We want to build a one-person electric multirotor aircraft with a closed cabin, for flight centres on lakes that sell short hops over the water. Plan on 20 a year. It's a premium product, so spend money where it saves weight or protects the pilot. It carries one pilot of up to 100 kg, weighs 180 kg empty and hovers for 20 minutes, drawing about 38 kW from its batteries. The centres' chargers are made for 88.8 V packs, so keep to that. The pilot should be able to get in from either side and fly it with one hand.

It starts from a bay 5.6 m wide between fences, and the turning rotors need at least 200 mm to the fence on each side. The roof beams there are at 2.75 m. Ground crew walk about, so keep everything that spins at least 1.85 m above the ground. It lands on hard ground and on calm fresh water. A touchdown at 1.5 m/s mustn't leave anything bent, and it has to stay afloat with the pilot aboard even with a hole in it somewhere. If one motor, one battery or one flight computer fails, the pilot must still be able to hold height and land.

We're a light-metal and sheet-plastics workshop. We don't lay up carbon or glass, and at this volume there's no money for steel moulds. If a target can't be reached on those terms, tell me which one and by how much.

**Design reasoning**

**What has to be lifted, and by what**

The pilot is 100 kg. Without laminates I estimate 206 kg empty, so I size for 306 kg: 3,000 N in hover. A lost battery or a climb needs far more, so full thrust should approach twice the weight. The fences leave 5.2 m for the rotor circle.

| Layout, 180 mm between tips | Propeller | Disc area | Verdict |
|---|---|---|---|
| Twelve single rotors, 5.2 m circle | 0.93 m | 8.1 m² | 20% more ideal power than six pairs; twelve arms |
| Four coaxial pairs, 5.2 m circle | 2.05 m | 13.2 m² | 6% less ideal power, but discs reach within 0.55 m of the centre, over cabin and doors |
| **Six coaxial pairs, 5.07 m circle** | 1.57 m | 11.6 m² | discs stay 0.96 m from the centre; chosen |

Ideal power is compared with each pair counted as one disc. The pitch is fixed; the twelve speeds do all the steering.

**A motor that drives its propeller directly**

Each pair lifts 500 N in hover, at about 21 N m a motor and 1,280 rpm. That is 21 × 134 rad/s × 12 = 34 kW at the shafts, or 38 kW from the packs at 89% efficiency. At 1,750 rpm a pair gives 500 × (1,750/1,280)² = 935 N for about 40 N m. The bought motor gives 25 N m rated and 41 N m peak, so no reducer is needed.

The propeller is rigid, and in forward flight I estimate 90 N m of bending on its shaft. The 25/20 mm steel tube sees 90,000/906 = 99 MPa at its flange and about 112 MPa in its 23.6 mm waist. I estimate 200 MPa at the bearing's edge, against 380 MPa endured. The two 6905 bearings sit 70 mm apart, so each takes about 1.3 kN. A shoulder ring and a shaft nut hold the shaft both ways, because thrust pulls one motor's bell off its base and pushes the other's onto it.

Friction drives the wooden propeller. Four screws on disc springs clamp it under an 86 mm plate, and the springs follow the wood as it dries.

**Arms that are bent and twisted**

At full thrust the 80 × 1.2 mm arm sees 935 N × 0.82 m / 5,770 mm³ = 133 MPa where it leaves its sleeve. The 84 × 1.5 mm sleeve sees more at the hub's outer clamp: 935 × 1.44 / 7,880 = 171 MPa, against 240 MPa yield.

The rotors also twist the arm twice a turn. I allow 250 N m, which makes 22 MPa of shear. Plain tube endures 55 MPa, but a welded arm would have far less in hand. So the arm is bonded at both ends, and cross dowels on the neutral axis of the lift bending back up the glue. Only the sleeves are welded to the ring. How long those welds and the edges of the dowel holes endure the twist isn't shown, and must be worked out before release.

**A cabin that hangs from the hub**

A load-bearing shell would suit laminate, which we can't make. Instead, two bent hoops of 36 × 1.5 mm tube carry floor, seat, batteries and belts, and formed ASA panels only close the cabin. Eight M6 bolts join the hoops to the hub.

The front hoop leans 21° along the doors' front edge and carries their hinges. Each door stops at 60°; further open, it would rise into the lower rotor discs. The lean also makes a door fall shut, so a hand must hold it open until a locking stay is added. A quarter-turn latch works from both sides, with a ball detent at each end. A side stick gives pitch, roll and yaw, and its thumb wheel gives climb.

**Hard ground and water**

Two full-length pontoons could serve as skids too, but then thin plastic would take every landing. I separate the jobs: tube skids on wear shoes take the ground, and four floats sit above them on the legs.

The legs are two hollow aluminium bows, 148 mm wide and 56 mm deep at the root. At 4.3 g a rear leg takes 3.4 kN at 0.99 m; over 14,100 mm³ that is 240 MPa, its yield. I estimate this as a sink of 1.7 m/s. The bolt holes alone would leave only about 12,700 mm³, and yielding could begin there at 3.9 g, or about 1.5 m/s. So a doubler of 30 × 40 × 1.5 mm is welded inside each skin at each bolt. Beside its hole it adds 21 × 1.5 mm; four of them, 25.75 mm from the middle, make 2,980 mm³, which more than covers the lost 1,400. By the same estimate the bows give 128 mm at 4.3 g and take up 826 J. To stop 340 kg from 1.5 m/s takes 383 J, and its weight adds 427 J on the way, which would only just fit. But the rear legs also sweep aft: along the leg the arm is 1.10 m, and the section is only 131 mm wide, with about 12,700 mm³. At 4.3 g that makes about 290 MPa, above yield, so the rear bow needs thicker skins, to be sized for the grown weight. The floats should displace about 610 litres against the 306 needed. Two bulkheads part each into three compartments, and the cabin floor is sealed.

**Keeping electrical faults apart**

Three packs of 88.8 V and 36 Ah each feed four motors, and the two motors of an arm never share a pack. With one pack lost, eight motors carry 375 N each and can give 470 N. That takes about 31 N m, above the motors' rating, so the pilot lands at once.

Three flight computers each read their own stick channel, and each can take over the next pack's motors. Power runs up behind the seat, through the neck to fused bus bars on the hub, and out inside the arms. The twelve controllers sit on finned heat sinks in the motor mounts.

**What each family is made of**

| Pieces | Material | Process | What it asks of the shape |
|---|---|---|---|
| Arms, sleeves, braces | 6061-T6 | sawn, drilled or coped in jigs | plain tube |
| Hoops, skids | 6061-T6 | tube bending | one bend radius per piece |
| Hub plates | 6061-T6 | laser | flat |
| Bows, saddles | 6061-T6 | laser, rolled or folded, welded, heat-treated | single curves |
| Hub webs, deck, pack cases | 5052-H32 | laser, folded | open folds |
| Mount cheeks, clamps | 6061-T6 | milled | few set-ups |
| Bells, stator carriers | 6061-T6 | turned, milled | seats in line |
| Shafts | 42CrMo4 | turned, tempered, ground | 4 mm fillet at the flange |
| Heat sinks | 6063-T6 | extruded | constant section |
| Propellers | spruce | routed | 24 mm hub |
| Cabin, dome, floats | ASA | vacuum formed | draft, lapped seams |
| Windscreen, panes | polycarbonate | vacuum formed | draft |
| Hinges, pads, bezels | PA12 | powder printed | none |

Motors' active parts, bearings, battery modules, contactors, seat, belts, stick and display are bought.

**Building it and getting back in**

1. Weld and heat-treat the bows, bond on the skids, and bolt gear, floor and welded cabin frame together.
2. Fit the equipment panel, packs, stick, deck, seat and display.
3. Close the skin round the frame.
4. Join ring and hub in a jig, bolt them to the hoops, then hang the doors and bond the windscreen.
5. Inject the arm bonds, fit the motor units and close the dome.
6. Fit floats and propellers last.

For service, the lid comes off with three screws. With the seat out, the deck lifts off and the packs follow. The equipment panel comes forward on its cables' service loops.

**Against the brief**

| Target | Verdict |
|---|---|
| 100 kg pilot | to be tested; calculated thrust is 1.87 times the weight at 306 kg, a ratio that the parachute and the stronger arms, rear bow and skids will lower |
| 180 kg empty | **missed**: about 206 kg, and more with the parachute and the stronger arms, rear bow and skids, which also shorten the hover |
| 20 min hover | **missed**: 9.6 kWh / 38 kW = 15 min, without reserve; 11 min until the landing is ordered |
| 38 kW in hover | to be tested; calculated at 38 kW for 306 kg, and the same added parts will raise it |
| 88.8 V | met: 24 cells in series × 3.7 V |
| 200 mm to each fence | met: 265 mm when centred, so it may stand at most 65 mm off the middle of the bay |
| Under 2.75 m | met without the parachute: 2.46 m; the parachute must fit into the 0.36 m between the lid, at 2.39 m, and the beams |
| Spinning parts above 1.85 m | met: 2.06 m at the lower propeller caps |
| Entry from both sides | **missed** to starboard: there are two doors, but the stick stands in the starboard doorway, up to 1.32 m above the ground; its post must fold away, and lock upright before the motors start, and its hinge, lock and switch have to be worked out |
| One-hand control | met: one stick gives pitch, roll and yaw, and the thumb wheel on it climb |
| One motor, pack or computer lost | to be tested |
| 1.5 m/s touchdown | **missed**: a hump would bend a skid, and on level ground the swept rear legs would yield by calculation, so they need thicker skins and then a test; on water the blow on floats and saddles has yet to be calculated |
| Afloat with a hole | to be tested; without one whole float about 460 litres remain, but the craft would lean onto two floats of some 305 litres and its sealed belly; how far it heels has to be worked out |
| 20 a year, premium | not costed |

Twenty minutes would take at least 14.1 kWh, since some 22 kg more of packs raise the draw to 38 × (328/306)^1.5 = 42.2 kW, and the craft is already overweight. The flight computers order a landing as soon as one pack is down to a quarter. Any two packs then still hold 1.6 kWh. With one pack lost, eight motors draw 31 N m × 163 rad/s × 8 / 0.89 = 45 kW, so that lasts two minutes, enough to sink 150 m at 1.5 m/s. It leaves 11 of the 15 minutes. Whether a pack at that charge gives some 270 A for so long must be tested. Can your centres sell such short hops, in a craft at least 26 kg too heavy?

Four weak spots remain:
- The arm's twisting resonance lies within the blade-passing band (43 Hz in hover, 58 Hz at full speed). It must be measured on the first craft, and that speed not dwelt at. Steering sweeps through it, so the arms, and the motor plates if they give as well, must be stiffened until it lies well above 58 Hz, at a weight to be worked out. The arms' bending resonance must then still be clear of the rotors' 21 to 29 turns a second. The model doesn't yet have any of the changes asked for here, and all of them hold up its release.
- A hump under the middle of a skid may take only about 1.6 g. That is too little for 1.5 m/s, so the skid needs a stronger tube, its size to be worked out.
- The swept rear legs would yield in a 1.5 m/s touchdown on level ground, so the rear bow needs thicker skins, their size to be worked out.
- There is no parachute. One must be fitted on the hub, standing above the lid but below the roof beams, and fire only once all motors are cut; its weight, opening pull and lowest useful height have to be worked out.

design.py (build123d, millimetres) builds the pieces and their assembly, and ends with product, the parts list, where each made piece names the folder of its shop programs. Its other words: bodies: what moves as one, the first standing still; joins: how the copies of a body hold; joints: a tree, each at 0 in the pose drawn; after: joints that move first; holds_by: the pair that keeps a setting, or hand, or load; stops: copies that meet at the end of a range; followers: pushed along until they touch; cables: drawn only; order: each copy with the way it comes from, and how far; show: about six seconds of the product at work; bends: pressed aside as the other moves; carries: the load of its use; yearly: how many are made in a year; spec: the ratings, loads, sizes and flows of such a product; drives: what moves each axis; tools: tool points with their payload; balances: it walks, flies, swims or balances. Part 1 of 5:

FILE: design.py
"""Single-seat multicopter: twelve rotors in six coaxial pairs, over a closed cabin on skids with four floats.
The nose points to -x and the port side to -y; the origin lies on the ground under the hub."""

import functools
import itertools
import math

from build123d import *


# ---------------------------------------------------------------- rotor head
ARMS, FIRST_ARM, REACH, HEAD_Z = 6, 30, 1750, 2260
ARM_D, ARM_WALL, ARM_FROM = 80, 1.2, 690
SPOKE_D, SPOKE_WALL, SPOKE_FROM, SPOKE_TO = 84, 1.5, 125, 930  # the arm is bonded in, with 0.5 of glue all round
DOWEL_AT, DOWEL_D, DOWEL_LONG, DOWEL_THREAD = (715, 900), 12, 79, 16
BOND_SEAL = (8, 0.7)  # foam tape at each end of the arm's bond, which the spoke squeezes by 29%
FILL_AT, FILL_D, WEEP_AT, WEEP_D = 702, 3, 918, 2  # where the resin goes in, and the air comes out
RING_R, RING_D, RING_WALL = 820, 95, 1
NODE_LONG, NODE_WALL, NODE_BORE = 120, 1.5, SPOKE_D + 0.4
NODE_ANGLE = math.degrees(math.asin(NODE_LONG / 2 / RING_R))
NODE_R = RING_R * math.cos(math.radians(NODE_ANGLE))
HUB_T, HUB_R, HUB_HALF, HUB_BORE, HUB_WINDOW, HUB_CORNER = 2.5, 318, 66, 160, 284, 12
CLAMP_AT, CLAMP_T, CLAMP_HIGH, CLAMP_HALF, CLAMP_BOLT, EPOXY = (142, 300), 11, 52, 57, 50, 0.15
CLAMP_WINDOW_D, CLAMP_WINDOWS = 14, ((-34, 41), (34, 41))
WEB_T, WEB_Y, WEB_EDGE, WEB_LONG, WEB_HOLE = 2, 60, 40, 178, 64
HUB_FACE = CLAMP_HIGH + WEB_T + HUB_T
BAY_R = sum(CLAMP_AT) / 2
POST_R, POST_AF, POST_H = 100, 10, 70
SEAL_T, SEAL_SPAN = 2, (524, 554)  # foam tape round each spoke, which the dome squeezes by 30%

# ---------------------------------------------------------------- motor mount; x runs out along the arm, z from the arm's axis
MOUNT_HALF, MOUNT_R = 92, 106
TONGUE, TONGUE_T, GROOVE_PLAY, GROOVE_LEAD = 3, 7.4, 0.3, 0.4
CHEEK_W, CHEEK_H, EAR_W, EAR_H, ROOT_T, END_T, END_POCKET = 116, 120, 16, 6, 9, 6, (84, 68, 3.2)
END_PANEL, END_SLOT = 0.8, (22, 4.5)  # the sunk panel on the end cheek, and the slot at its foot, which drains the mount
COLLAR_D, COLLAR_LONG, COLLAR_BLEND, COLLAR_LIP = 84, 32, 10, (9, 0.8)  # the arm's socket flares into the root cheek; the length and last wall of its tapered lip
ARM_SOCKET, ROOT_DOWEL = 7, REACH - MOUNT_HALF - ROOT_T - COLLAR_LONG / 2
ROOT_POCKET, ROOT_POCKET_Z = (104, 6.5, 6), 54.5  # beyond each groove, where the root cheek bears nothing
ARM_TO = REACH - MOUNT_HALF - ROOT_T + ARM_SOCKET
PLATE_Z, PLATE_T, PLATE_FLOOR, PLATE_POCKET = 41, 8, 1.5, (152, 124, 12)
PLATE_NOTCH, PLATE_RIBS, PLATE_CORNER = (168, 44, 6), (16, 12), 5.5  # the pocket runs on between the screws; ribs from each motor screw to the cheek and to the heat sink
MOUNT_PIN, MOUNT_PIN_DEEP = (5, 12), 7
PLATE_TOP, TONGUE_Z = PLATE_Z + PLATE_T, PLATE_Z + TONGUE_T / 2
PLATE_SCREW_Y, PLATE_THREAD = 36, 14
VENT_Y, VENT_R, VENT_BRIDGE, VENT_CORNER = 68, 101, 12, 3.5
SINK_Y, SINK_BASE, SINK_LAND, SINK_R, SINK_WALL, SINK_RIB, FIN_T, FIN_PITCH, FINS, SINK_SCREW_Y = 64, 2, 42, 103, 1.9, 7, 1.85, 18, 7, 89
SINK_BEAD = 1.5  # a rib shows outside at each fin
SINK_THREADS, SINK_BOSS_Y, SINK_PROP = {3: 8, 4: 10}, 75, (61.5, 2)  # two fins swell where screws enter them; a rib props the board beside its terminals
WING_END, WING_SEAL = MOUNT_HALF - 1.4, (2, 4)  # foam tape, which the cheek squeezes by 30%
PAD_T, BOARD_T, ESC_T = 0.5, 1.6, 2
ESC_L, ESC_W, ESC_HOLES = 156, 76, (72, 64)
ESC_SUPPLY, ESC_PHASES, ESC_CAN, ESC_HALL = [(-70, y) for y in (-1, 13)], [(53, y) for y in (24, 6, -12)], (-59, -28), (52, -30)

# ---------------------------------------------------------------- motor; z from the arm's axis
NECK_D, NECK_TOP, PILOT_D, TUBE_D, TUBE_TOP, TUBE_BORE = 128, 65, 52, 50, 126, 39
RECESS_D, RECESS_Z = 46, (68, 110)  # it lightens the tube between the bearings
PILOT_H, MOTOR_BOLT_R, LEAD_R, LEAD_D = 3, 42, 44, 22
LEADS, LEAD_CIRCLE = (4.5, 4.5, 4.5, 3.5), 5.5  # three phases and the sensors' lead
KIDNEY_R, KIDNEY_DEEP, KIDNEY_RIB, KIDNEY_CORNER = (28, 62.5), 14.5, (12, 3), 5.5  # the ribs are wide as far as the screws
BEARING_BORE, BEARING_D, BEARING_W, RACE_D = 25, 42, 9, 30  # 6905-2RS, ISO 15
BEARING_Z = (47, TUBE_TOP - BEARING_W)
STATOR_D, STATOR_YOKE, STATOR_BORE, STACK_Z, STACK, SLOTS, TOOTH_W, POLES, COIL_END = 148, 120, 110, 92, 28, 36, 5, 42, 6
STATOR_THREAD, AIR_GAP, MAGNET_T, MAGNET_D = 16, 0.7, 3.5, 162.9
BELL_D, BELL_WALL, BELL_FROM, BELL_TOP, BELL_LID, BELL_EDGE, BELL_VENTS, BELL_VENT_D, BELL_VENT_R = 166, 1.5, 71, 146, 3, 5, 8, 30, 60
MAGNET_TOP, BELL_STEP = STACK_Z + STACK + 1, 0.6
BELL_GROOVE_Z, BELL_GROOVE = 124, (3, 0.6)
SHAFT_FROM, FLANGE_D, FLANGE_T, SHAFT_FILLET, SPIGOT_D, SPIGOT_TOP, SPACER_D = 33, 63, 6, 4, 24, 156, 28
FLANGE_TOP = BELL_TOP - BELL_LID
RELIEF_D, RELIEF_Z, SHAFT_BORE, SHAFT_PITCH = 22.8, (45.5, 48), 20, 1.5
WAIST_D, WAIST_Z, WAIST_RAMP, FLANGE_WINDOW = 23.6, (58, 110), 4, 10  # between the bearings; two holes lighten the flange
PROP_BOLT_R, CAP_T, KNOB_D, KNOB_H, KNOB_BORE = 26, 5, 32, 23, 21
CAP_D, CAP_FLAT, CAP_EDGE, CAP_PILOT_H = 86, 68, 2.5, 4  # the crush plate covers the whole hub
DISC_SPRINGS = (6.4, 14, 3.65)  # two DIN 6796 M6, back to back and 4 high when free
BUSH_D, BUSH_LONG, SUNK_D = 10, 20, 9  # drive bushes in the propeller, and countersinks in the bell

# ---------------------------------------------------------------- propellers, 62 x 35 and 62 x 39 inches
UPPER_PITCH, LOWER_PITCH, WASHOUT = 890, 990, 220  # the lower one works in the upper one's wash; inside the radius WASHOUT the twist eases off
HUB_THICK, HUB_FLAT, TRAILING = 24, 110, 1.6
PROP_Z = BELL_TOP + HUB_THICK / 2
BLADE = [(0, 88, 29, 0), (55, 88, 29, 0), (130, 114, 20, 0.8), (225, 137, 16, 1), (320, 124, 14, 1), (415, 111, 12, 1), (510, 98, 10, 1), (605, 85, 8.5, 1), (695, 73, 7, 1), (785, 52, 5, 1)]  # radius, chord, thickness, share of aerofoil
PROP_R = BLADE[-1][0]
BLADE_ANGLES = (131, 9, 54, 114, 169, 65, 117, 165, 57, 128, 4, 58)

# ---------------------------------------------------------------- dome and lid
DOME_R, DOME_WALL, DOME_KNEE, DOME_KNEE_ANGLE, DOME_SHOULDER, DOME_OPENING, NOTCH_D = 550, 1, 60, 55, 200, 370, SPOKE_D + 1.4 * SEAL_T
DOME_FLAT = DOME_R - DOME_KNEE + (DOME_KNEE - DOME_SHOULDER) * math.cos(math.radians(DOME_KNEE_ANGLE))
DOME_H = DOME_SHOULDER + (DOME_KNEE - DOME_SHOULDER) * math.sin(math.radians(DOME_KNEE_ANGLE))
BOWL_OPENING = (750, 560, 265)
LID_R, LID_EDGE, LID_CROWN, LID_H, LID_KNEE = 398, 16, (205, 1800), 34, 12
GASKET_R, GASKET_W, GASKET_T = 407, 26, 12
HUB_TOP = HEAD_Z + HUB_FACE
LID_Z = HUB_TOP + POST_H + DOME_WALL - LID_H

# ---------------------------------------------------------------- cabin
# Rows steer the skin from the belly to the neck: height, nose, tail, half width, fullness, widening toward the tail, rake.
CABIN = ((680, -930, 615, 240, 0.11, 0.03, 0), (720, -1090, 665, 315, 0.11, 0.03, 0), (830, -1205, 710, 365, 0.1, 0.03, 0), (985, -1240, 770, 405, 0.1, 0.03, 0),
         (1155, -1205, 795, 425, 0.1, 0.03, 0), (1335, -1105, 800, 430, 0.1, 0.02, 0), (1510, -1000, 775, 425, 0.1, 0.01, 0), (1690, -860, 730, 400, 0.1, 0, 0),
         (1850, -710, 665, 365, 0.1, 0, 0), (1975, -570, 590, 325, 0.1, 0, 0), (2050, -430, 480, 285, 0.06, 0, 0), (2110, -390, 400, 275, 0.03, 0, 0), (2185, -425, 425, 325, 0.02, 0, 0))
SKIN, BOND, BELLY_Z = 2, 0.18, 690
SEAM_X, FRONT_SEAM_Z, REAR_SEAM_Z = -40, 1200, 1440  # each side is four bonded panels
STRAP_W, STRAP_T, BAND_W = 30, 1, 20  # a strap laps each seam of the cabin from inside, and a band those of the dome and the floats
NECK_Z = HEAD_Z - DOME_H - BOND
DOOR = ((-645, 990, 215), (400, 1045, 200), (430, 1500, 2500), (415, 1925, 155), (-285, 1930, 285))  # corners seen from the side: x, z, radius
WINDOW = ((-535, 1085, 165), (310, 1130, 230), (355, 1500, 2000), (340, 1875, 150), (-205, 1885, 230))
DOOR_GAP, PANE_T, PANE_LAP, JAMB_T, JAMB_OUT, JAMB_IN = 4, 1.5, 14, 1.8, 26, 14
WINDOW_BAND, WINDOW_BAND_T = 24, 1.5
QUARTER_TURN, QUARTER_TILT = 35, 18  # the windscreen's edges are drawn as seen from the port bow
SCREEN = ((-1300, 925, 0), (-700, 750, 900), (-315, 815, 280), (-80, 1625, 210), (-700, 1920, 0), (-1300, 1920, 0))
SCREEN_T, SCREEN_BAND, SCREEN_LAP, BAND_T, SCREEN_PULL = 2.6, 62, 24, 2.2, 34
LAMP_AT, LAMP_LOOKS = (-1048, -272, 942), (-0.47, -0.87, -0.13)
BEZEL, BEZEL_T, LAMP, LAMP_DEEP, LAMP_FACE, LAMP_CROWN, LAMP_WALL = (322, 176, 58), 2.5, (250, 104, 36), 26, -27, 20, 2
LAMP_CELLS = 7

# ---------------------------------------------------------------- cabin frame and what it carries
FLOOR_T, LONGERON, LONGERON_Y, LONGERON_X, BOLT_Y = 0.5, (40, 50, 2.5), 122, (-825, 535), 143
LONGERON_WINDOW_D, LONGERON_WINDOWS = 28, range(-660, 400, 60)  # none lies under a seat post
DECK_Z = BELLY_Z + LONGERON[1]
HOOP_D, HOOP_WALL, HOOP_BEND, FOOT_T, FOOT_SIZE, FOOT_END = 36, 1.5, 100, 8, (46, 122), 20
HOOP_Z, FOOT_Z = DECK_Z + HOOP_D / 2, HEAD_Z - HUB_FACE - FOOT_T
FOOT_X, FOOT_Y = (CLAMP_AT[1] * f(math.radians(FIRST_ARM)) for f in (math.cos, math.sin))
LEAN, PILLAR_Y, PILLAR_AT, REAR_X = 21, 325, (-590, 1410), 495
PILLAR_LOW, PILLAR_HIGH = ((PILLAR_AT[0] + (z - PILLAR_AT[1]) * math.tan(math.radians(LEAN)), PILLAR_Y, z) for z in (1085, 1770))
FRONT_HOOP = ((-790, 245, HOOP_Z), PILLAR_LOW, PILLAR_HIGH, (-FOOT_X, FOOT_Y, 2070), (-FOOT_X, FOOT_Y, FOOT_Z))
REAR_HOOP = ((REAR_X, 230, HOOP_Z), (REAR_X, 335, 1150), (REAR_X, 335, 1500), (REAR_X, 245, 1830), (FOOT_X, FOOT_Y, 2070), (FOOT_X, FOOT_Y, FOOT_Z))
HINGE_AFT, HINGE_OUT, HINGE_AT, DOOR_OPENS = 49, 25, (-85, 290), 60  # opened further, a door would rise into the lower rotors' discs
CORD_AT, CORD_EYE, CORD_SHARE = (120, 1876), (40, 24, 20), 0.18
GOOSE_IN, GOOSE_OUT, GOOSE_ARM, GOOSE_W, GOOSE_ANGLE, GOOSE_FOOT, KNUCKLE_D = 94, 106, 14, 20, 48, (73, 103, 64, 4), 24
LUG_T, PIVOT_D, STOP_D, STOP_HOLE, STOP_R = 8, 8, 5, 4.98, 24
STOP_ANGLE = DOOR_OPENS - GOOSE_ANGLE + math.degrees(math.asin((GOOSE_ARM + STOP_D) / 2 / STOP_R))
LATCH_AT, LATCH_D, LATCH_FOOT, LATCH_SEAT, LATCH_TOP, LATCH_STOP = (390, 1480), 41, (60, 2), 16.5, 27.5, 7
LATCH_W, LATCH_TONGUE, LATCH_HANDLE, LATCH_EDGE, LATCH_TURNS = 18, 45, 95, 1, 90
TURN_D, TURN_H, TURN_BAR, TURN_RIM, TURN_DEEP, TURN_PLAY, STEM_D, LATCH_PIN = 36, 12, 6, 1.5, 10, 0.5, 12, 4  # the latch's outer grip lies flush with the door, in its colour
KEEPER_AT, KEEPER, KEEPER_SQUEEZE = 35, (10, 3), 0.3  # a rubber pad on the jamb
PLUNGER_R, PLUNGER, BALL_D, BALL_PROUD = 16, (6, 7), 5, 0.9
FRONT_PAD_Z, REAR_PAD_Z, PAD_SIZE = 1137, 1325, (28, 62)
SQUARE, SQUARE_WALL, BEAM_X, SILL_Y, DECK_HALF, SEAT_Z, SEAT_BOLT_Y = 25, 1.5, (-210, 30), 296, 345, 1000, 110
BRACE_D, BRACE_WALL, COPE_PLAY, COPE_BLUNT, FIT_UP = 20, 1.2, 0.5, 6, 0.15  # the hole saw is larger than the hoop, and stands further out so that the cope's throat bears
RAIL_Z, KNEE_Z, KNEE_X, VEE_Z, VEE_Y = (1830, 2150), 860, (-290, 100), 935, 15  # where the braces meet hoops and sills
STEP_X, STEP_LONG, STEP_Z = -400, 30, (935, 972)
BOSS_D, BOSS_HOLE, BOSS_PROUD = 25.4 * 5 / 8, 16, 4
SHEET_T, SHEET_BEND, WALL_T = 0.5, 1.2, 1
HATCH, HATCH_Z, HATCH_LAP, TRIM_T = (540, 334, 20), 1222, 20, 1.5
BEAM_TOP, BEAM_HALF = SEAT_Z - SHEET_T, SILL_Y - SQUARE / 2 - FIT_UP
BEAM_Z = BEAM_TOP - SQUARE / 2
WALL_X = REAR_X - HOOP_D / 2 - WALL_T
FIREWALL = ((338, 1002, 10), (365, 1250, 600), (360, 1520, 600), (300, 1765, 20), (190, 1765, 15), (150, 1960, 40))  # half width, height, radius
SKIRT_X, SKIRT_Z, SKIRT_HALF, LIP_H, LIP_HALF, LIP_SCREWS = -228, 750, 260, 32, 320, (-200, 0, 200)
FOOTBOARD, FOOTBOARD_X, FOOTBOARD_SCREWS = (456, 320, 6), -490, (420, 2 * BOLT_Y)
BAR, BAR_LONG = (20, 25, 1.5), 700
STALK_T, STALK_W, STALK_RISE, STALK_LONG, STALK_BEND, STALK_DROP = 3, 130, 45, 125, 35, 62
DISPLAY, VESA, SWITCH_D, SWITCH_Y = (290, 170, 18), 75, 22, 35
STICK_BASE, STICK_SCREWS, STICK_BALL, STICK_TILT = (64, 64, 55), 48, 30, 20
STICK_POST, STICK_PLATE = 130, (40, 64, 3)  # they lift the grip above the seat's rim
WHEEL_AT, WHEEL_D, WHEEL_W, WHEEL_TURNS = (11, 0, 128), 24, 9, 35
GUARD_D, GUARD_H, GUARD_T, GUARD_GAP, GUARD_SILL = 64, 34, 1.5, 36, 6
SEAT_RIM = ((-410, 1075, 25), (-350, 1185, 70), (-50, 1150, 220), (110, 1270, 260), (165, 1430, 120), (275, 1540, 90), (345, 1745, 0))
SEAT_HALF, SEAT_WALL, SEAT_HEEL, SEAT_RECLINE, SEAT_CORNER, SEAT_FRONT, SEAT_BORE = 243, 20, 125, 21, 85, -400, 9
HEADREST, HEAD_SLOT, HIP_SLOT, BELT_Y = ((243, 570, 60), (150, 650, 60), (125, 785, 50)), (670, 90, 52), (1090, 70, 50), 55
CUSHION_HALF, CUSHION_T, BACK_PADS, BELT_W, BELT_T, BELT_Z = 155, 36, ((105, 235), (240, 370), (375, 580)), 44, 2, 1642
REEL_BAR, REEL_THREAD = (30, 25, 1.5), 12
REEL_Z = BELT_Z - BELT_T / 2 - REEL_BAR[1] / 2
BELT_WINDOW, BELT_WINDOW_Z = (66, 40, 8), REEL_Z + 8  # in the fire wall
REEL_X = REAR_X + REEL_BAR[0] / 2
PACK_X, MODULE, PACK_T, PACK_FOOT, PACK_SCREW_X, SOCKET_D, SOCKET_Z = (-90, 150, 355), (150, 440, 150), 0.8, 100, 89, 44, 78
TRAY_H, FUSE, FUSE_SCREWS, FUSE_Z, FUSE_EAR = 102, (84, 34, 28), 100, 125, 4  # the fuse lies on the module's end, above the tray's wall
PACK_WINDOW, TOP_WINDOW, PACK_WINDOWS = (110, 108, 20), (48, 110, 12), (-140, 0, 140)
TRAY_WINDOW, TRAY_WINDOWS = (120, 100, 20), (-57, 57)
VALVE_Y, VALVE_D, VALVE_FLANGE = 187, 24, 30
# Units on the back of the equipment panel and the reel bar: size (depth, width, height), screw pitch, and places (y, z)
TAP_BLOCK, CURRENT_SENSOR, CONTACTOR = ((38, 34, 96), 76, [(y, 1110) for y in (-90, 0, 90)]), ((26, 44, 52), 36, [(y, 1215) for y in (-90, 0, 90)]), ((60, 58, 76), 60, [(y, 1320) for y in (-90, 0, 90)])
CONVERTER = ((26, 66, 110), 90, [(-225, 1320), (225, 1130), (225, 1320)])
RETURN = ((30, 24, 64), 48, [(y + 45, z) for y, z in CURRENT_SENSOR[2]])
INLET, INLET_D = ((48, 64, 76), 56, [(-225, 1130)]), 40
CHARGE_RELAY = ((44, 40, 64), 48, [(-155, z) for z in (1110, 1215, 1320)])
REEL = ((52, 62, 66), 44, [(-BELT_Y, REEL_Z), (BELT_Y, REEL_Z)])
LIDAR_X, LIDAR, LIDAR_WINDOW, LIDAR_SCREWS = -520, (44, 64, 28), 26, 50

# ---------------------------------------------------------------- electrics on the hub
FC_L, FC_W, FC_HOLES, DAMPER_H = 96, 70, (86, 60), 14
FC_CAN, FC_SUPPLY, FC_LINKS = [(-40, y) for y in (-18, -6, 6, 18)], [(-29, 28), (-19, 28)], [(0, 29), (0, -29)]
FC_STICK, FC_CURRENT, FC_PACK, FC_GNSS, FC_AUX = (-26, -29), (-13, -29), (20, -29), (40, -8), (40, 8)
BUS_BASE, BUS_BASE_SCREWS, BUS_BAR, BUS_PITCH, BUS_Y = (124, 82, 10), 108, (104, 16, 3), 22, 16
BUS_SLOT, BUS_SHEET, STUD_LONG = (104, 10.4, 4.5), 1, 25
FUSE_PITCH, FUSE_BODY, FUSE_TAB, FUSE_SEAT = 30, (14, 16, 7), (12, 42, 1), 14
ANTENNA, RIM_R, ANTENNA_SCREWS, EAR_T = (24, 60, 18), 296, 44, 4
BACKUP, BACKUP_ANGLE, BACKUP_SCREWS = (70, 110, 34), 300, 126

# ---------------------------------------------------------------- landing gear and floats
SKID_Y, SKID_D, SKID_WALL, SKID_BEND, SKID_RISE, SKID_TIP = 1135, 60, 1.5, 480, 22, 190
SKID_KNEES, SKID_PLUG = (-1405, 1350), 14
SHOE_LONG, SHOE_T, SHOE_ARC, SHOE_LAND = 200, 1.5, 168, 2.5  # two half shells round the skid at each foot
BOW_W, BOW_T, BOW_MIDDLE, BOW_BOLT_X, BOW_BEND = 148, 1.5, 165, 42, 4.5
WEB_X, PLUG_D, PLUG_Y = BOW_W / 2 - 2 * BOW_T, 6, (185, 217, 249, 800, 860, 920)
INNER_WEB_X, INNER_WEB_T = WEB_X / 3, 1.2
WEB_WINDOW_D, WEB_WINDOW_Y = 28, (25, 75, 125, *range(205, 700, 50))
BOWS = {"front": (-766, -0.36), "rear": (479, 0.53)}  # x of the middle, and sweep of the legs
BOW_TOP, BOW_DEEP, FOOT_DEEP, FOOT_SLOPE = BELLY_Z - FLOOR_T, 56, 24, 70
BOW_SHOULDER, BOW_KNEE_Z, BOW_RADII, FOOT_BLEND = 230, (340, 312), (300, 640), 8
SLEEVE_D, SLEEVE_WALL, DOUBLER = 14, 2.5, (30, 40, BOW_T)
FLOAT_TOP = ((0, -552, 555, 305, 0.11, 0.08, 0), (48, -544, 525, 297, 0.11, 0.08, 0), (135, -478, 388, 265, 0.11, 0.08, 0), (220, -365, 240, 212, 0.1, 0.08, 0), (282, -232, 78, 132, 0.08, 0.08, 0), (288, -108, -58, 20, 0.02, 0.08, 0))
FLOAT_PITCH, FLOAT_DEEP = 8.5, 106
FLOAT_RAKE = math.tan(math.radians(FLOAT_PITCH))
FLOAT_HULL = (FLOAT_TOP[0], (-36, -546, 550, 302, 0.11, 0.08, 0.03), (-78, -495, 515, 278, 0.11, 0.08, 0.1), (-102, -410, 435, 222, 0.11, 0.08, FLOAT_RAKE), (-FLOAT_DEEP, -345, 370, 180, 0.11, 0.08, FLOAT_RAKE))
FLOAT_X, FLOAT_Y, FLOAT_Z, FLOAT_WALL, HULL_WALL = {"front": -1083, "rear": 1121}, 869, 622, 1.7, 1.2
KEEL_DROP = FLOAT_DEEP * math.cos(math.radians(FLOAT_PITCH))
FLOAT_SCREWS_X, FLOAT_SCREWS, BACKING_X, BACKING = 15, (170, 64), -52, (330, 90, 1.5)  # the screws lie round the float's centre of buoyancy
BACKING_TONGUE = (120, 36)  # ahead of the screws the plate only bears the keel
SADDLE_T, SADDLE_HALF, SADDLE_BEND, SADDLE_SPAN, SADDLE_EDGE = 1.5, 62, 4, {"front": (-85, 135), "rear": (-335, 115)}, 22
SADDLE_WINDOW, SADDLE_WINDOW_W = {"front": (-50, 20), "rear": (-50, 80)}, 80  # in its top, between the bars
SADDLE_BAR, SADDLE_RIB_X, RIB_WINDOW, RIB_PLAY = (20, 12, 2), {"front": 35, "rear": -245}, 60, 0.1
BULKHEAD_X, BULKHEAD_T, KEEL_TOP = {"front": -215, "rear": 135}, 6, 50
DRAINS, DRAIN_D = ((-255, 90), (60, 90), (300, 0)), 16  # one for each compartment

CLEAR = {3: 3.4, 4: 4.5, 5: 5.5, 6: 6.6, 8: 9}
CLINCH = {3: (4.2, 6.3, 1.5), 4: (5.4, 7.9, 2), 5: (6.4, 8.7, 2), 6: (8.7, 11, 4)}  # self-clinching nuts: hole, body, its height
WASHER_M6, THIN_NUT, HEX_BOLT = (6.4, 12, 1.6), (10, 3), (10, 4)  # ISO 7089, ISO 4035 and ISO 4017, all M6
COARSE = {3: 0.5, 4: 0.7, 5: 0.8, 6: 1, 8: 1.25}
UP, DOWN = (Align.CENTER, Align.CENTER, Align.MIN), (Align.CENTER, Align.CENTER, Align.MAX)
PORT, STARBOARD = -1, 1


# ================================================================ shapes that several pieces use
def cos(angle):
    return math.cos(math.radians(angle))


def sin(angle):
    return math.sin(math.radians(angle))


def polar(r, angle):
    return (r * cos(angle), r * sin(angle))


def grid(long, wide):
    return [(a * long / 2, b * wide / 2) for a in (-1, 1) for b in (-1, 1)]


def bent(corners, closed=False):
    """Lines and arcs through corners, each a point with its bend radius."""
    points, edges, turns = [Vector(*p) for p, _ in corners], [], []
    for k, (p, (_, radius)) in enumerate(zip(points, corners)):
        if not radius:
            turns.append((p, p, p))
            continue
        a, b = (points[k - 1] - p).normalized(), (points[(k + 1) % len(points)] - p).normalized()
        half = a.get_angle(b) / 2
        leg = radius * cos(half) / sin(half)
        turns.append((p + a * leg, p + (a + b).normalized() * (radius / sin(half) - radius), p + b * leg))
    for k, (start, middle, end) in enumerate(turns):
        if corners[k][1]:
            edges.append(Edge.make_three_point_arc(start, middle, end))
        if closed or k + 1 < len(turns):
            edges.append(Edge.make_line(end, turns[(k + 1) % len(turns)][0]))
    return edges


def rounded(corners, grow=0):
    """The face inside corners (x, y, radius), grown all round."""
    face = Face(Wire(bent([(c[:2], c[2]) for c in corners], closed=True)))
    face = Face(face.outer_wire().offset_2d(grow)) if grow else face
    return face if face.normal_at().Z > 0 else -face


def strip(corners, thickness):
    """The section of a sheet whose middle runs through corners (x, y, radius)."""
    sides = []
    for way in (1, -1):
        side = []
        for edge in bent([(c[:2], c[2]) for c in corners]):
            p = [edge @ t + (edge % t).cross(Vector(0, 0, way * thickness / 2)) for t in (0, 0.5, 1)]
            side.append(Edge.make_line(p[0], p[2]) if edge.geom_type == GeomType.LINE else Edge.make_three_point_arc(*p))
        sides.append(side)
    face = Face(Wire([*sides[0], *sides[1], *(Edge.make_line(sides[0][k] @ t, sides[1][k] @ t) for k, t in ((0, 0), (-1, 1)))]))
    return face if face.normal_at().Z > 0 else -face


def prism(plane, face, start, end):
    solids = [Solid.extrude(plane.offset(start) * one, plane.z_dir * (end - start)) for one in face.faces()]
    return solids[0] if len(solids) == 1 else Compound(solids)


def block(x, y, z):
    return Solid.make_box(x[1] - x[0], y[1] - y[0], z[1] - z[0], Plane((x[0], y[0], z[0])))


def turned(profile):
    """The solid of a half section, (radius, z) or (radius, z, corner radius), about Z."""
    with BuildPart() as p:
        with BuildSketch(Plane.XZ):
            add(rounded([(*c, 0)[:3] for c in profile]))
        revolve(axis=Axis.Z)
    return p.part


def pipe(path, d, wall):
    with BuildPart() as p:
        with BuildSketch(Plane(path[0] @ 0, z_dir=path[0] % 0)):
            Circle(d / 2)
            Circle(d / 2 - wall, mode=Mode.SUBTRACT)
        sweep(path=Wire(path))
    return p.part


def box_tube(w, h, wall, long):
    with BuildPart() as p:
        with BuildSketch():
            RectangleRounded(w, h, 2 * wall)
            RectangleRounded(w - 2 * wall, h - 2 * wall, wall, mode=Mode.SUBTRACT)
        extrude(amount=long / 2, both=True)
    return p.part


def drilled_depth(d, depth):
    return depth + 3 * COARSE[d]


def blind_thread(d, depth):
    """What a tap drill and a tap take out, from z = 0 down."""
    core, bottom = (d - COARSE[d]) / 2, -drilled_depth(d, depth)
    return turned([(0, 0), (d / 2, 0), (d / 2, -depth), (core, -depth), (core, bottom), (0, bottom - 0.6 * core)])


def mirrored(part):
    with BuildPart() as p:
        add(part.mirror(Plane.XZ))
    return p.part


def blend(rows, v):
    """The row at v, 0 to 1, on the cubic B-spline that the rows steer."""
    rows = [[2 * a - b for a, b in zip(*rows[:2])], *rows, [2 * b - a for a, b in zip(*rows[-2:])]]
    k = max(0, min(int(v * (len(rows) - 3)), len(rows) - 4))
    t = v * (len(rows) - 3) - k
    weights = ((1 - t) ** 3, 3 * t**3 - 6 * t * t + 4, -3 * t**3 + 3 * t * t + 3 * t + 1, t**3)
    return [sum(w * value for w, value in zip(weights, column)) / 6 for column in zip(*rows[k:k + 4])]


def skin_point(rows, u, v):
    """The point of a shell at u, 0 to 1 round it from the tail, and v, 0 to 1 from its first row to its last."""
    z, nose, tail, half, full, flare, rake = blend(rows, v)
    c, s = cos(360 * u), sin(360 * u)
    r = 1 + full * (2 * c * s) ** 2
    x = (nose + tail) / 2 + (tail - nose) / 2 * r * c
    return Vector(x, half * r * s * (1 + flare * r * c), z + rake * x)


def sunk_point(rows, u, v, depth):
    """The point so deep under the skin. Open rims stay in their plane; the floats' last rows are shut by a flat."""
    p, step, way, shut = skin_point(rows, u, v), 1e-4, math.copysign(1, rows[-1][0] - rows[0][0]), rows is not CABIN
    along, up = skin_point(rows, u + step, v) - p, skin_point(rows, u, v + step) - p
    q = p - along.cross(up).normalized() * depth * way
    if shut and v == 1:
        return Vector(q.X, q.Y, rows[-1][0] + rows[-1][6] * q.X - way * depth * math.hypot(1, rows[-1][6]))
    rim = max(0, v if shut else min(v, 1 - v))
    return q + up * ((p.Z - q.Z) / up.Z * (1 - 12 * rim) ** 3) if rim < 1 / 12 else q


@functools.cache
def hull(rows, depth=0, patches=8, spans=7):
    """The solid that lies so deep under the skin of these rows."""
    sections, count, levels = [], patches * spans, 2 * len(rows) + 11
    for level in range(levels):
        ring = [sunk_point(rows, (k + spans / 2) / count, level / (levels - 1), depth) for k in range(count)]
        way = lambda k: ((ring[(k + 1) % count] - ring[k - 1]) * 8 - ring[(k + 2) % count] + ring[k - 2]) / 12
        patch = lambda k, pace: Edge.make_spline([ring[(k + i) % count] for i in range(spans + 1)], [way(k) / pace, way((k + spans) % count) / pace], parameters=[i * pace for i in range(spans + 1)], scale=False)
        sections.append(Wire([patch(k * spans, 1 + k % 2) for k in range(patches)]))
    return Solid.make_loft(sections)


def shell(rows, outer, inner, *limits):
    """The layer between two depths under the skin, as far as it lies inside all limits."""
    with BuildPart() as p:
        add(hull(rows, outer))
        for limit in limits:
            add(limit, mode=Mode.INTERSECT)
        add(hull(rows, inner), mode=Mode.SUBTRACT)
    return p.part


def on_skin(start, way):
    """Where a ray from inside the cabin meets the skin, and the outward normal there."""
    hits = hull(CABIN).find_intersection_points(Axis(start, way))
    return max(hits, key=lambda hit: hit[0].dot(Vector(way)))

# ================================================================ cabin skin, glazing and doors
QUARTER = Plane((0, 0, 0), x_dir=(cos(QUARTER_TURN), -sin(QUARTER_TURN), 0), z_dir=(-sin(QUARTER_TURN) * cos(QUARTER_TILT), -cos(QUARTER_TURN) * cos(QUARTER_TILT), sin(QUARTER_TILT)))
AHEAD = Plane((0, 0, 0), x_dir=(0, -1, 0), z_dir=(-cos(SCREEN_PULL), 0, sin(SCREEN_PULL)))
LAMP_PLANE = Plane(LAMP_AT, x_dir=Vector(0, 0, 1).cross(Vector(LAMP_LOOKS)), z_dir=LAMP_LOOKS)
FAR = 3000
PORT_HALF = block((-FAR, FAR), (-FAR, -BOND / 2), (0, FAR))
PANELS = {"nose": ((-FAR, SEAM_X - BOND / 2), (BELLY_Z + BOND / 2, FRONT_SEAM_Z - BOND / 2)), "pillar": ((-FAR, SEAM_X - BOND / 2), (FRONT_SEAM_Z + BOND / 2, NECK_Z)),
          "tail": ((SEAM_X + BOND / 2, FAR), (BELLY_Z + BOND / 2, REAR_SEAM_Z - BOND / 2)), "roof": ((SEAM_X + BOND / 2, FAR), (REAR_SEAM_Z + BOND / 2, NECK_Z))}


def from_side(corners, grow=0):
    return prism(Plane.XZ, rounded(corners, grow), 100, 600)


def from_bow(grow):
    return prism(QUARTER, rounded(SCREEN, grow), 500, 1800)


def oblong(size, grow=0):
    return rounded([(x * (size[0] / 2 + grow), y * (size[1] / 2 + grow), size[2] + grow) for x, y in ((-1, -1), (1, -1), (1, 1), (-1, 1))])


@functools.cache
def panel(name):
    x, z = PANELS[name]
    with BuildPart() as p:
        add(shell(CABIN, 0, SKIN, block(x, (-FAR, -BOND / 2), z)))
        add(from_side(DOOR, DOOR_GAP / 2), mode=Mode.SUBTRACT)
        if name in ("nose", "pillar"):
            add(from_bow(-SCREEN_LAP), mode=Mode.SUBTRACT)
        if name == "nose":
            add(prism(LAMP_PLANE, oblong(LAMP, LAMP_WALL + 1), -100, 50), mode=Mode.SUBTRACT)
    return p.part


def make_port_nose_panel():
    return panel("nose")


def make_port_pillar_panel():
    return panel("pillar")


def make_port_tail_panel():
    return panel("tail")


def make_port_roof_panel():
    return panel("roof")


def make_starboard_nose_panel():
    return mirrored(panel("nose"))


def make_starboard_pillar_panel():
    return mirrored(panel("pillar"))


def make_starboard_tail_panel():
    return mirrored(panel("tail"))


def make_starboard_roof_panel():
    return mirrored(panel("roof"))


@functools.cache
def make_port_screen_frame():
    with BuildPart() as p:
        add(shell(CABIN, -BOND - BAND_T, -BOND, PORT_HALF, from_bow(0)))
        add(from_bow(-SCREEN_BAND), mode=Mode.SUBTRACT)
    return p.part


def make_starboard_screen_frame():
    return mirrored(make_port_screen_frame())


def make_windscreen():
    """Built looking along its pull; it lies in the panels' opening, under the frame."""
    opening = from_bow(-SCREEN_LAP - DOOR_GAP / 2) & block((-FAR, FAR), (-FAR, 0), (0, FAR))
    with BuildPart() as p:
        add(AHEAD.location.inverse() * shell(CABIN, 0, SCREEN_T, opening + opening.mirror(Plane.XZ)))
    return p.part


@functools.cache
def make_port_door():
    with BuildPart() as p:
        add(shell(CABIN, 0, SKIN, from_side(DOOR, -DOOR_GAP / 2)))
        add(from_side(WINDOW), mode=Mode.SUBTRACT)
        with Locations(door_plane(*LATCH_AT)):
            Cylinder((TURN_D + TURN_PLAY) / 2, 20, mode=Mode.SUBTRACT)
    return p.part


def make_starboard_door():
    return mirrored(make_port_door())


@functools.cache
def make_port_window_frame():
    with BuildPart() as p:
        add(shell(CABIN, -BOND - WINDOW_BAND_T, -BOND, from_side(WINDOW, WINDOW_BAND)))
        add(from_side(WINDOW), mode=Mode.SUBTRACT)
    return p.part


def make_starboard_window_frame():
    return mirrored(make_port_window_frame())


@functools.cache
def make_port_pane():
    return shell(CABIN, SKIN + BOND, SKIN + BOND + PANE_T, from_side(WINDOW, PANE_LAP))


def make_starboard_pane():
    return mirrored(make_port_pane())


@functools.cache
def make_port_jamb():
    """The door shuts on it, and it splices the four panels of its side."""
    with BuildPart() as p:
        add(shell(CABIN, SKIN + BOND, SKIN + BOND + JAMB_T, from_side(DOOR, JAMB_OUT)))
        add(from_side(DOOR, -JAMB_IN), mode=Mode.SUBTRACT)
    return p.part


def make_starboard_jamb():
    return mirrored(make_port_jamb())


def across(middle):
    return (middle - STRAP_W / 2, middle + STRAP_W / 2)


STRAP_Z, BESIDE = (BELLY_Z + 4, NECK_Z - 4), (-FAR, -STRAP_W / 2 - 1)
STRAPS = {"nose": ((-FAR, 0), across(0), (STRAP_Z[0], PILLAR_AT[1])), "brow": ((-FAR, 0), across(0), (PILLAR_AT[1], STRAP_Z[1])), "tail": ((0, FAR), across(0), STRAP_Z),
          "belly": (across(SEAM_X), BESIDE, (STRAP_Z[0], REAR_SEAM_Z)), "roof": (across(SEAM_X), BESIDE, (REAR_SEAM_Z, STRAP_Z[1])),
          "pillar": ((-FAR, SEAM_X), BESIDE, across(FRONT_SEAM_Z)), "waist": ((SEAM_X, FAR), BESIDE, across(REAR_SEAM_Z))}
MIDDLE_STRAPS, SIDE_STRAPS = list(STRAPS)[:3], list(STRAPS)[3:]


@functools.cache
def strap(name, side=PORT):
    """Those on the centre line are bonded into the port side first, and the starboard side is located on them."""
    if side == STARBOARD:
        return mirrored(strap(name))
    with BuildPart() as p:
        add(shell(CABIN, LINING, LINING + STRAP_T, block(*STRAPS[name])))
        if name in SIDE_STRAPS:
            add(from_side(DOOR, JAMB_OUT + 1), mode=Mode.SUBTRACT)
        if name in ("nose", "brow", "pillar"):
            for opening in (from_bow(-SCREEN_LAP + 1), from_bow(-SCREEN_LAP + 1).mirror(Plane.XZ)):
                add(opening, mode=Mode.SUBTRACT)
    return p.part


@functools.cache
def door_plane(x, z):
    """On the port door's skin: z points into the cabin, x aft."""
    at, out = on_skin((x, 0, z), (0, -1, 0))
    return Plane(at, x_dir=Vector(0, 0, 1).cross(out), z_dir=-out)


# ================================================================ floats; in their own frame the seam lies at z = 0
def make_float_top():
    return shell(FLOAT_TOP, 0, FLOAT_WALL, block((-FAR, FAR), (-FAR, FAR), (BOND / 2, FAR)))


KEEL = Rot(0, -FLOAT_PITCH, 0) * Pos(0, 0, -KEEL_DROP)  # the level underside of a float


def make_float_hull():
    with BuildPart() as p:
        add(shell(FLOAT_HULL, 0, HULL_WALL, block((-FAR, FAR), (-FAR, FAR), (-FAR, -BOND / 2))))
        with Locations(KEEL * Pos(FLOAT_SCREWS_X, 0)), Locations(*grid(*FLOAT_SCREWS)):
            Cylinder(CLEAR[5] / 2, 10, mode=Mode.SUBTRACT)
        with Locations(KEEL), Locations(*DRAINS):
            Cylinder(DRAIN_D / 2, 10, mode=Mode.SUBTRACT)
    return p.part


@functools.cache
def seam_body(inside, half):
    """What lies so far inside a float's walls, from half below its seam to half above."""
    def rim(rows, depth, high):
        points = []
        for k in range(96):
            v = 0.02 * bool(high)
            for _ in range(5 * bool(high)):
                v *= high / sunk_point(rows, k / 96, v, depth).Z
            points.append(Vector(*tuple(sunk_point(rows, k / 96, v, depth))[:2], high))
        return Wire([Edge.make_spline(points, periodic=True, parameters=list(range(97)))])
    return Solid.make_loft([rim(FLOAT_HULL, HULL_WALL + inside, -half), *(rim(FLOAT_TOP, FLOAT_WALL + inside, high) for high in (0, half))], ruled=True)


def make_float_band():
    """It is bonded into the hull, and the top is located and bonded on it."""
    with BuildPart() as p:
        add(seam_body(BOND / 2, BAND_W / 2))
        add(seam_body(BOND / 2 + STRAP_T, BAND_W / 2), mode=Mode.SUBTRACT)
    return p.part


# ================================================================ standard parts
CAP_HEADS = {3: (5.5, 3, 2.5), 4: (7, 4, 3), 5: (8.5, 5, 4), 6: (10, 6, 5), 8: (13, 8, 6)}  # ISO 4762: head, its height, key
BUTTON_HEADS = {3: (5.7, 1.65, 2), 4: (7.6, 2.2, 2.5), 5: (9.5, 2.75, 3), 6: (10.5, 3.3, 4), 8: (14, 4.4, 5)}  # ISO 7380
LOCK_NUTS, ROTOR_NUT, BLIND_NUT = {6: (10, 7), 8: (13, 9.2)}, (38, 12), (9.6, 6.5)  # ISO 7040 and GUK 25: across, height; blind nut: height, thread


@functools.cache
def screw(d, long, cap=False):
    across, high, key = (CAP_HEADS if cap else BUTTON_HEADS)[d]
    with BuildPart() as p:
        crown = [(across / 2, high), (0, high)] if cap else [(across / 2, 0.2 * high), (0.4 * across, 0.6 * high), (0.22 * across, high), (0, high)]
        add(turned([(0, -long), (d / 2, -long), (d / 2, 0), (across / 2, 0), *crown]))
        with BuildSketch(Plane.XY.offset(high)):
            RegularPolygon(key / 2, 6, major_radius=False)
        extrude(amount=-0.55 * high, mode=Mode.SUBTRACT)
    return p.part


@functools.cache
def nut(d, across, high):
    with BuildPart() as p:
        with BuildSketch():
            RegularPolygon(across / 2, 6, major_radius=False)
            Circle(d / 2, mode=Mode.SUBTRACT)
        extrude(amount=high)
    return p.part


@functools.cache
def ring(inside, outside, high):
    return turned([(inside / 2, 0), (outside / 2, 0), (outside / 2, high), (inside / 2, high)])


def dowel_pin(d, long):
    return turned([(0, 0), (d / 2, 0), (d / 2, long), (0, long)])


def clinch_nut(d):
    hole, body, high = CLINCH[d]
    return turned([(d / 2, -0.9), (hole / 2, -0.9), (hole / 2, 0), (body / 2, 0), (body / 2, high), (d / 2, high)])


def make_blind_nut():
    (hole, body, _), (high, thread) = CLINCH[5], BLIND_NUT
    return turned([(2.5, -0.9), (hole / 2, -0.9), (hole / 2, 0), (body / 2, 0), (body / 2, high), (0, high), (0, thread), (2.5, thread)])


def make_rotor_nut():
    """Its face bears on the bearing's inner ring only."""
    across, high = ROTOR_NUT
    with BuildPart() as p:
        add(turned([(BEARING_BORE / 2, 0), (RACE_D / 2, 0), (across / 2, 1.5), (across / 2, high, 1), (BEARING_BORE / 2, high)]))
        with PolarLocations(across / 2, 4):
            Box(4, 4, high, align=UP, mode=Mode.SUBTRACT)
    return p.part


def make_terminal_screw():
    """ISO 4017; z = 0 is the underside of the head."""
    with BuildPart() as p:
        with BuildSketch():
            RegularPolygon(HEX_BOLT[0] / 2, 6, major_radius=False)
        extrude(amount=HEX_BOLT[1])
        Cylinder(3, STUD_LONG, align=DOWN)
    return p.part


TERMINAL_NUT = (13, 1.5, 6.7)  # the captive washer, its thickness, and the whole height


def make_terminal_nut():
    with BuildPart() as p:
        add(nut(6, HEX_BOLT[0], TERMINAL_NUT[2]))
        add(ring(6, *TERMINAL_NUT[:2]))
    return p.part


def make_disc_springs():
    (bore, outside, high), land, cone = DISC_SPRINGS, 2, 0.3
    return turned([(bore / 2, 0), (outside / 2 - land, 0), (outside / 2, cone), (outside / 2, high - cone), (outside / 2 - land, high), (bore / 2, high)])


def make_bell_screw():
    """ISO 10642 M4 x 10; z = 0 is the top of the head."""
    with BuildPart() as p:
        add(turned([(0, -10), (2, -10), (2, -2.48), (4.48, 0), (0, 0)]))
        with BuildSketch():
            RegularPolygon(1.25, 6, major_radius=False)
        extrude(amount=-1.5, mode=Mode.SUBTRACT)
    return p.part


LEAD_SPOTS = [polar(LEAD_CIRCLE, 90 * k) for k in range(len(LEADS))]


def make_lead_bush():
    """It grips each lead, and keeps what falls through the bell's vents out of the mount."""
    top, r = NECK_TOP - PLATE_TOP + PLATE_FLOOR, LEAD_D / 2
    with BuildPart() as p:
        add(turned([(0, -2), (r + 2.5, -2), (r + 2.5, 0), (r, 0), (r, top), (r + 0.6, top + 0.6), (r - 0.5, top + 3), (0, top + 3)]))
        for d, spot in zip(LEADS, LEAD_SPOTS):
            with Locations(spot):
                Hole(d / 2, 2 * top)
    return p.part


def make_edge_trim():
    bore = SPOKE_D / 2 - SPOKE_WALL - 0.05
    return turned([(bore - 1.5, -2, 1), (SPOKE_D / 2, -2), (SPOKE_D / 2, 0), (bore, 0), (bore, 8), (bore - 1.5, 8)])


# ================================================================ hub, arms and ring
ARM_ANGLES = [FIRST_ARM + 360 / ARMS * k for k in range(ARMS)]
CLAMP_HOLES = [(r, y) for r in CLAMP_AT for y in (-CLAMP_BOLT, CLAMP_BOLT)]
FC_SPOTS = [(BAY_R + x, y) for x, y in grid(*FC_HOLES)]
BUS_SPOTS = [(BAY_R + way * BUS_BASE_SCREWS / 2, 0) for way in (-1, 1)]
ANTENNA_SPOTS, BACKUP_SPOTS = ([(RIM_R, way * pitch / 2) for way in (-1, 1)] for pitch in (ANTENNA_SCREWS, BACKUP_SCREWS))


def spun(points, angles):
    return [(x * cos(a) - y * sin(a), x * sin(a) + y * cos(a)) for a in angles for x, y in points]


HUB_THREADS = {3: spun(FC_SPOTS, ARM_ANGLES[::2]), 4: spun(BUS_SPOTS, ARM_ANGLES[1::2]) + spun(ANTENNA_SPOTS, (0, 180)) + spun(BACKUP_SPOTS, [BACKUP_ANGLE]), 5: spun([(POST_R, 0)], (0, 120, 240))}


def make_hub_plate():
    apex = HUB_HALF / sin(180 / ARMS)
    with BuildPart() as p:
        with BuildSketch():
            add(rounded([(*corner, HUB_CORNER) for corner in spun([(HUB_R, -HUB_HALF), (HUB_R, HUB_HALF)], ARM_ANGLES)]))
            Circle(HUB_BORE / 2, mode=Mode.SUBTRACT)
            with PolarLocations(0, ARMS):
                half = (HUB_WINDOW - apex) * sin(180 / ARMS) / cos(180 / ARMS)
                add(rounded([(apex, 0, HUB_CORNER), (HUB_WINDOW, -half, HUB_CORNER), (HUB_WINDOW, half, HUB_CORNER)]), mode=Mode.SUBTRACT)
            with PolarLocations(BAY_R, ARMS, FIRST_ARM):
                Circle(WEB_HOLE / 2, mode=Mode.SUBTRACT)
            for d, spots in ((CLEAR[6], spun(CLAMP_HOLES, ARM_ANGLES)), *((CLINCH[d][0], spots) for d, spots in HUB_THREADS.items())):
                with Locations(*spots):
                    Circle(d / 2, mode=Mode.SUBTRACT)
        extrude(amount=HUB_T)
    return p.part


CLAMP_LEAD = CLEAR[6] + 1

def clamp_blank():
    with BuildPart() as p:
        add(block((-CLAMP_HALF, CLAMP_HALF), (0, CLAMP_HIGH), (-CLAMP_T / 2, CLAMP_T / 2)))
        Cylinder(SPOKE_D / 2 + EPOXY, CLAMP_T, mode=Mode.SUBTRACT)
    return p.part


def make_hub_clamp():
    """Half of a split block; the spoke runs along z. The halves are bonded to the spokes in the ring's jig, and meet face to face: the bolts' 10 kN (grade 10.9) go through them at 85 MPa, and none through the tube."""
    with BuildPart() as p:
        add(clamp_blank())
        with Locations(*[Plane((x, y, 0), z_dir=(0, way, 0)) for x in (-CLAMP_BOLT, CLAMP_BOLT) for y, way in ((CLAMP_HIGH, 1), (0, -1))]):
            CounterSinkHole(CLEAR[6] / 2, CLAMP_LEAD / 2, 0.6 * CLAMP_HIGH, 90)
        with Locations(*CLAMP_WINDOWS):
            Hole(CLAMP_WINDOW_D / 2)
    return p.part


WEB_LINE = [(WEB_EDGE, -CLAMP_HIGH - WEB_T / 2, 0), *((WEB_Y, way * (CLAMP_HIGH + WEB_T / 2), 1.5 * WEB_T) for way in (-1, 1)), (WEB_EDGE, CLAMP_HIGH + WEB_T / 2, 0)]
WEB_BOLTS = [(r - BAY_R, CLAMP_BOLT) for r in CLAMP_AT]


def web_channel():
    with BuildPart() as p:
        add(prism(Plane.YZ, strip(WEB_LINE, WEB_T), -WEB_LONG / 2, WEB_LONG / 2))
        Cylinder(WEB_HOLE / 2, 3 * WEB_Y, rotation=(90, 0, 0), mode=Mode.SUBTRACT)
    return p.part


def make_hub_web():
    """The clamps' bolts pinch its flanges between clamps and plates, so that it turns the spoke's moment into the plates' pull and push."""
    with BuildPart() as p:
        add(web_channel())
        with Locations(*WEB_BOLTS):
            Hole(CLEAR[6] / 2, HUB_FACE)
    return p.part


ARM_DOWELS, BOND_SPAN = (*DOWEL_AT, ROOT_DOWEL), (ARM_FROM + BOND_SEAL[0], SPOKE_TO - BOND_SEAL[0])
LEVEL_WAY, UPRIGHT = (0, 1, 0), (0, 0, 1)
SCREW_HOLES, ARM_HOLES = [(r, CLEAR[6], LEVEL_WAY) for r in DOWEL_AT], [(r, DOWEL_D + 0.1, LEVEL_WAY) for r in ARM_DOWELS]
SPOKE_HOLES = [*SCREW_HOLES, (FILL_AT, FILL_D, LEVEL_WAY), (WEEP_AT, WEEP_D, UPRIGHT)]


def arm_tube(d, wall, start, end, cross_holes):
    """The dowels' holes lie level, on the neutral axis of the thrust's bending."""
    with BuildPart() as p:
        with BuildSketch(Plane.YZ.offset(start)):
            Circle(d / 2)
            Circle(d / 2 - wall, mode=Mode.SUBTRACT)
        extrude(amount=end - start)
        for r, hole, way in cross_holes:
            with Locations(Plane((r, 0, 0), z_dir=way)):
                Cylinder(hole / 2, 2 * d, mode=Mode.SUBTRACT)
    return p.part


def make_spoke():
    return arm_tube(SPOKE_D, SPOKE_WALL, SPOKE_FROM, SPOKE_TO, SPOKE_HOLES)


def make_arm():
    """It is bonded at both ends and nowhere welded, because the rotors twist it twice a turn: 250 N m make 22 MPa of shear, and the tube endures 55."""
    return arm_tube(ARM_D, ARM_WALL, ARM_FROM, ARM_TO, ARM_HOLES)


def make_arm_bond():
    """With the waxed dowel screws in, it is injected at the inner seal until it weeps clear from both vents at the outer one. It takes up the tolerance and ovality of both tubes."""
    bore = SPOKE_D - 2 * SPOKE_WALL
    return arm_tube(bore, (bore - ARM_D) / 2, *BOND_SPAN, SCREW_HOLES)


def make_cross_dowel():
    """It lies across the arm and takes a screw through each wall of the spoke or the root cheek's collar: the screws set the arm's depth and roll while the glue cures, and back the bond up."""
    with BuildPart() as p:
        Cylinder(DOWEL_D / 2, DOWEL_LONG)
        with Locations(Pos(0, 0, DOWEL_LONG / 2), Rot(180, 0, 0) * Pos(0, 0, DOWEL_LONG / 2)):
            add(blind_thread(6, DOWEL_THREAD), mode=Mode.SUBTRACT)
    return p.part


def make_ring_node():
    """A straight length of the ring, mitred at both ends, that the spoke passes through."""
    with BuildPart() as p:
        with BuildSketch(Plane.XZ):
            Circle(RING_D / 2)
            Circle(RING_D / 2 - NODE_WALL, mode=Mode.SUBTRACT)
        extrude(amount=NODE_LONG, both=True)
        add(prism(Plane.XY, rounded([(-NODE_R, 0, 0), (NODE_R, -NODE_LONG, 0), (NODE_R, NODE_LONG, 0)]), -RING_D, RING_D), mode=Mode.INTERSECT)
        Cylinder(NODE_BORE / 2, 2 * RING_D, rotation=(0, 90, 0), mode=Mode.SUBTRACT)
    return p.part


def make_ring_arc():
    with BuildPart() as p:
        with BuildSketch(Plane.XZ), Locations((RING_R, 0)):
            Circle(RING_D / 2)
            Circle(RING_D / 2 - RING_WALL, mode=Mode.SUBTRACT)
        revolve(axis=Axis.Z, revolution_arc=360 / ARMS - 2 * NODE_ANGLE)
    return p.part


# ================================================================ motor mount
CHEEK_SCREWS = grid(2 * PLATE_SCREW_Y, 2 * TONGUE_Z)
MOTOR_BOLTS, PROP_BOLTS = ([polar(r, 45 + 90 * k) for k in range(4)] for r in (MOTOR_BOLT_R, PROP_BOLT_R))
BELL_SCREWS = [(-PROP_BOLT_R, 0), (PROP_BOLT_R, 0)]
SINK_SCREWS = [(way * ESC_HOLES[0] / 2, way * SINK_SCREW_Y) for way in (1, -1)]
CABLE_WAY = ARM_D - 6
ESC_PLANE = Plane((0, SINK_Y - PAD_T, 0), x_dir=(1, 0, 0), z_dir=(0, -1, 0))


def cheek_outline():
    x, y = CHEEK_W / 2, CHEEK_H / 2
    half = [(x, -y - EAR_H, 5), (x, y + EAR_H, 5), (x - EAR_W, y + EAR_H, 3), (x - EAR_W - EAR_H, y, 6), (EAR_W + EAR_H - x, y, 6), (EAR_W - x, y + EAR_H, 3)]
    return rounded([*half, *((-a, -b, r) for a, b, r in half)])


def cheek(thickness):
    """The inner face is z = 0; two grooves with a lead-in take the motor plates' tongues."""
    with BuildPart() as p:
        add(prism(Plane.XY, cheek_outline(), -thickness, 0))
        half = (TONGUE_T + GROOVE_PLAY) / 2
        side = [(half + GROOVE_LEAD, 0, 0), (half, -GROOVE_LEAD, 0), (half, -TONGUE, 0)]
        for y in (-TONGUE_Z, TONGUE_Z):
            add(prism(Plane.YZ, Pos(y, 0) * rounded([*side, *((-a, b, r) for a, b, r in side[::-1])]), -CHEEK_W, CHEEK_W), mode=Mode.SUBTRACT)
        with Locations(*CHEEK_SCREWS):
            Hole(CLEAR[4] / 2)
    return p.part


COLLAR_BORE, COLLAR_END, ROOT_DOWEL_Z = ARM_D + 2 * EPOXY, -ROOT_T - COLLAR_LONG, ROOT_DOWEL - REACH + MOUNT_HALF
COLLAR_OUTSIDE = [(COLLAR_BORE / 2 + COLLAR_LIP[1], COLLAR_END), (COLLAR_D / 2, COLLAR_END + COLLAR_LIP[0]), (COLLAR_D / 2, -ROOT_T, COLLAR_BLEND), (CHEEK_W / 2 - 1, -ROOT_T)]
COLLAR_INSIDE = [(COLLAR_BORE / 2 + 0.3, COLLAR_END), (COLLAR_BORE / 2, COLLAR_END + 0.3), (COLLAR_BORE / 2, ARM_SOCKET - ROOT_T), (CABLE_WAY / 2, ARM_SOCKET - ROOT_T), (CABLE_WAY / 2, 0)]
PIN_SPOTS, PIN_HOLE = [(0, -TONGUE_Z), (0, TONGUE_Z)], TONGUE + MOUNT_PIN[1] - MOUNT_PIN_DEEP + 0.5


def pin_hole(d, depth):
    """A reamed hole from z = 0 down, with the end that its drill leaves."""
    return turned([(0, 0), (d / 2, 0), (d / 2, -depth), (d / 2 - 0.1, -depth), (d / 2 - 0.1, -depth - 0.5), (0, -depth - 0.5 - 0.6 * (d / 2 - 0.1))])


def root_pockets():
    with BuildSketch() as s, GridLocations(0, 2 * ROOT_POCKET_Z, 1, 2):
        SlotOverall(*ROOT_POCKET[:2])
    return s.sketch


def make_root_cheek():
    """The arm is bonded 39 deep in its collar, whose lip tapers so that the load comes on gently. A pin in each groove takes the drive's twist off the screws."""
    with BuildPart() as p:
        add(cheek(ROOT_T))
        add(turned([*COLLAR_OUTSIDE, (CHEEK_W / 2 - 1, -ROOT_T + 1), (0, -ROOT_T + 1), (0, COLLAR_END)]))
        add(turned([*COLLAR_INSIDE, (0, 0), (0, COLLAR_END)]), mode=Mode.SUBTRACT)
        extrude(root_pockets(), amount=-ROOT_POCKET[2], mode=Mode.SUBTRACT)
        with Locations(*CHEEK_SCREWS):
            Hole(CLEAR[4] / 2)
        with Locations((0, 0, ROOT_DOWEL_Z)):
            Cylinder(CLEAR[6] / 2, CHEEK_W, rotation=(0, 90, 0), mode=Mode.SUBTRACT)
        with Locations(*PIN_SPOTS):
            add(pin_hole(MOUNT_PIN[0] + 0.02, PIN_HOLE), mode=Mode.SUBTRACT)
    return p.part


def end_slot():
    with BuildSketch() as s, Locations((0, (END_SLOT[1] - END_POCKET[1]) / 2 + 0.5)):
        SlotOverall(*END_SLOT)
    return s.sketch
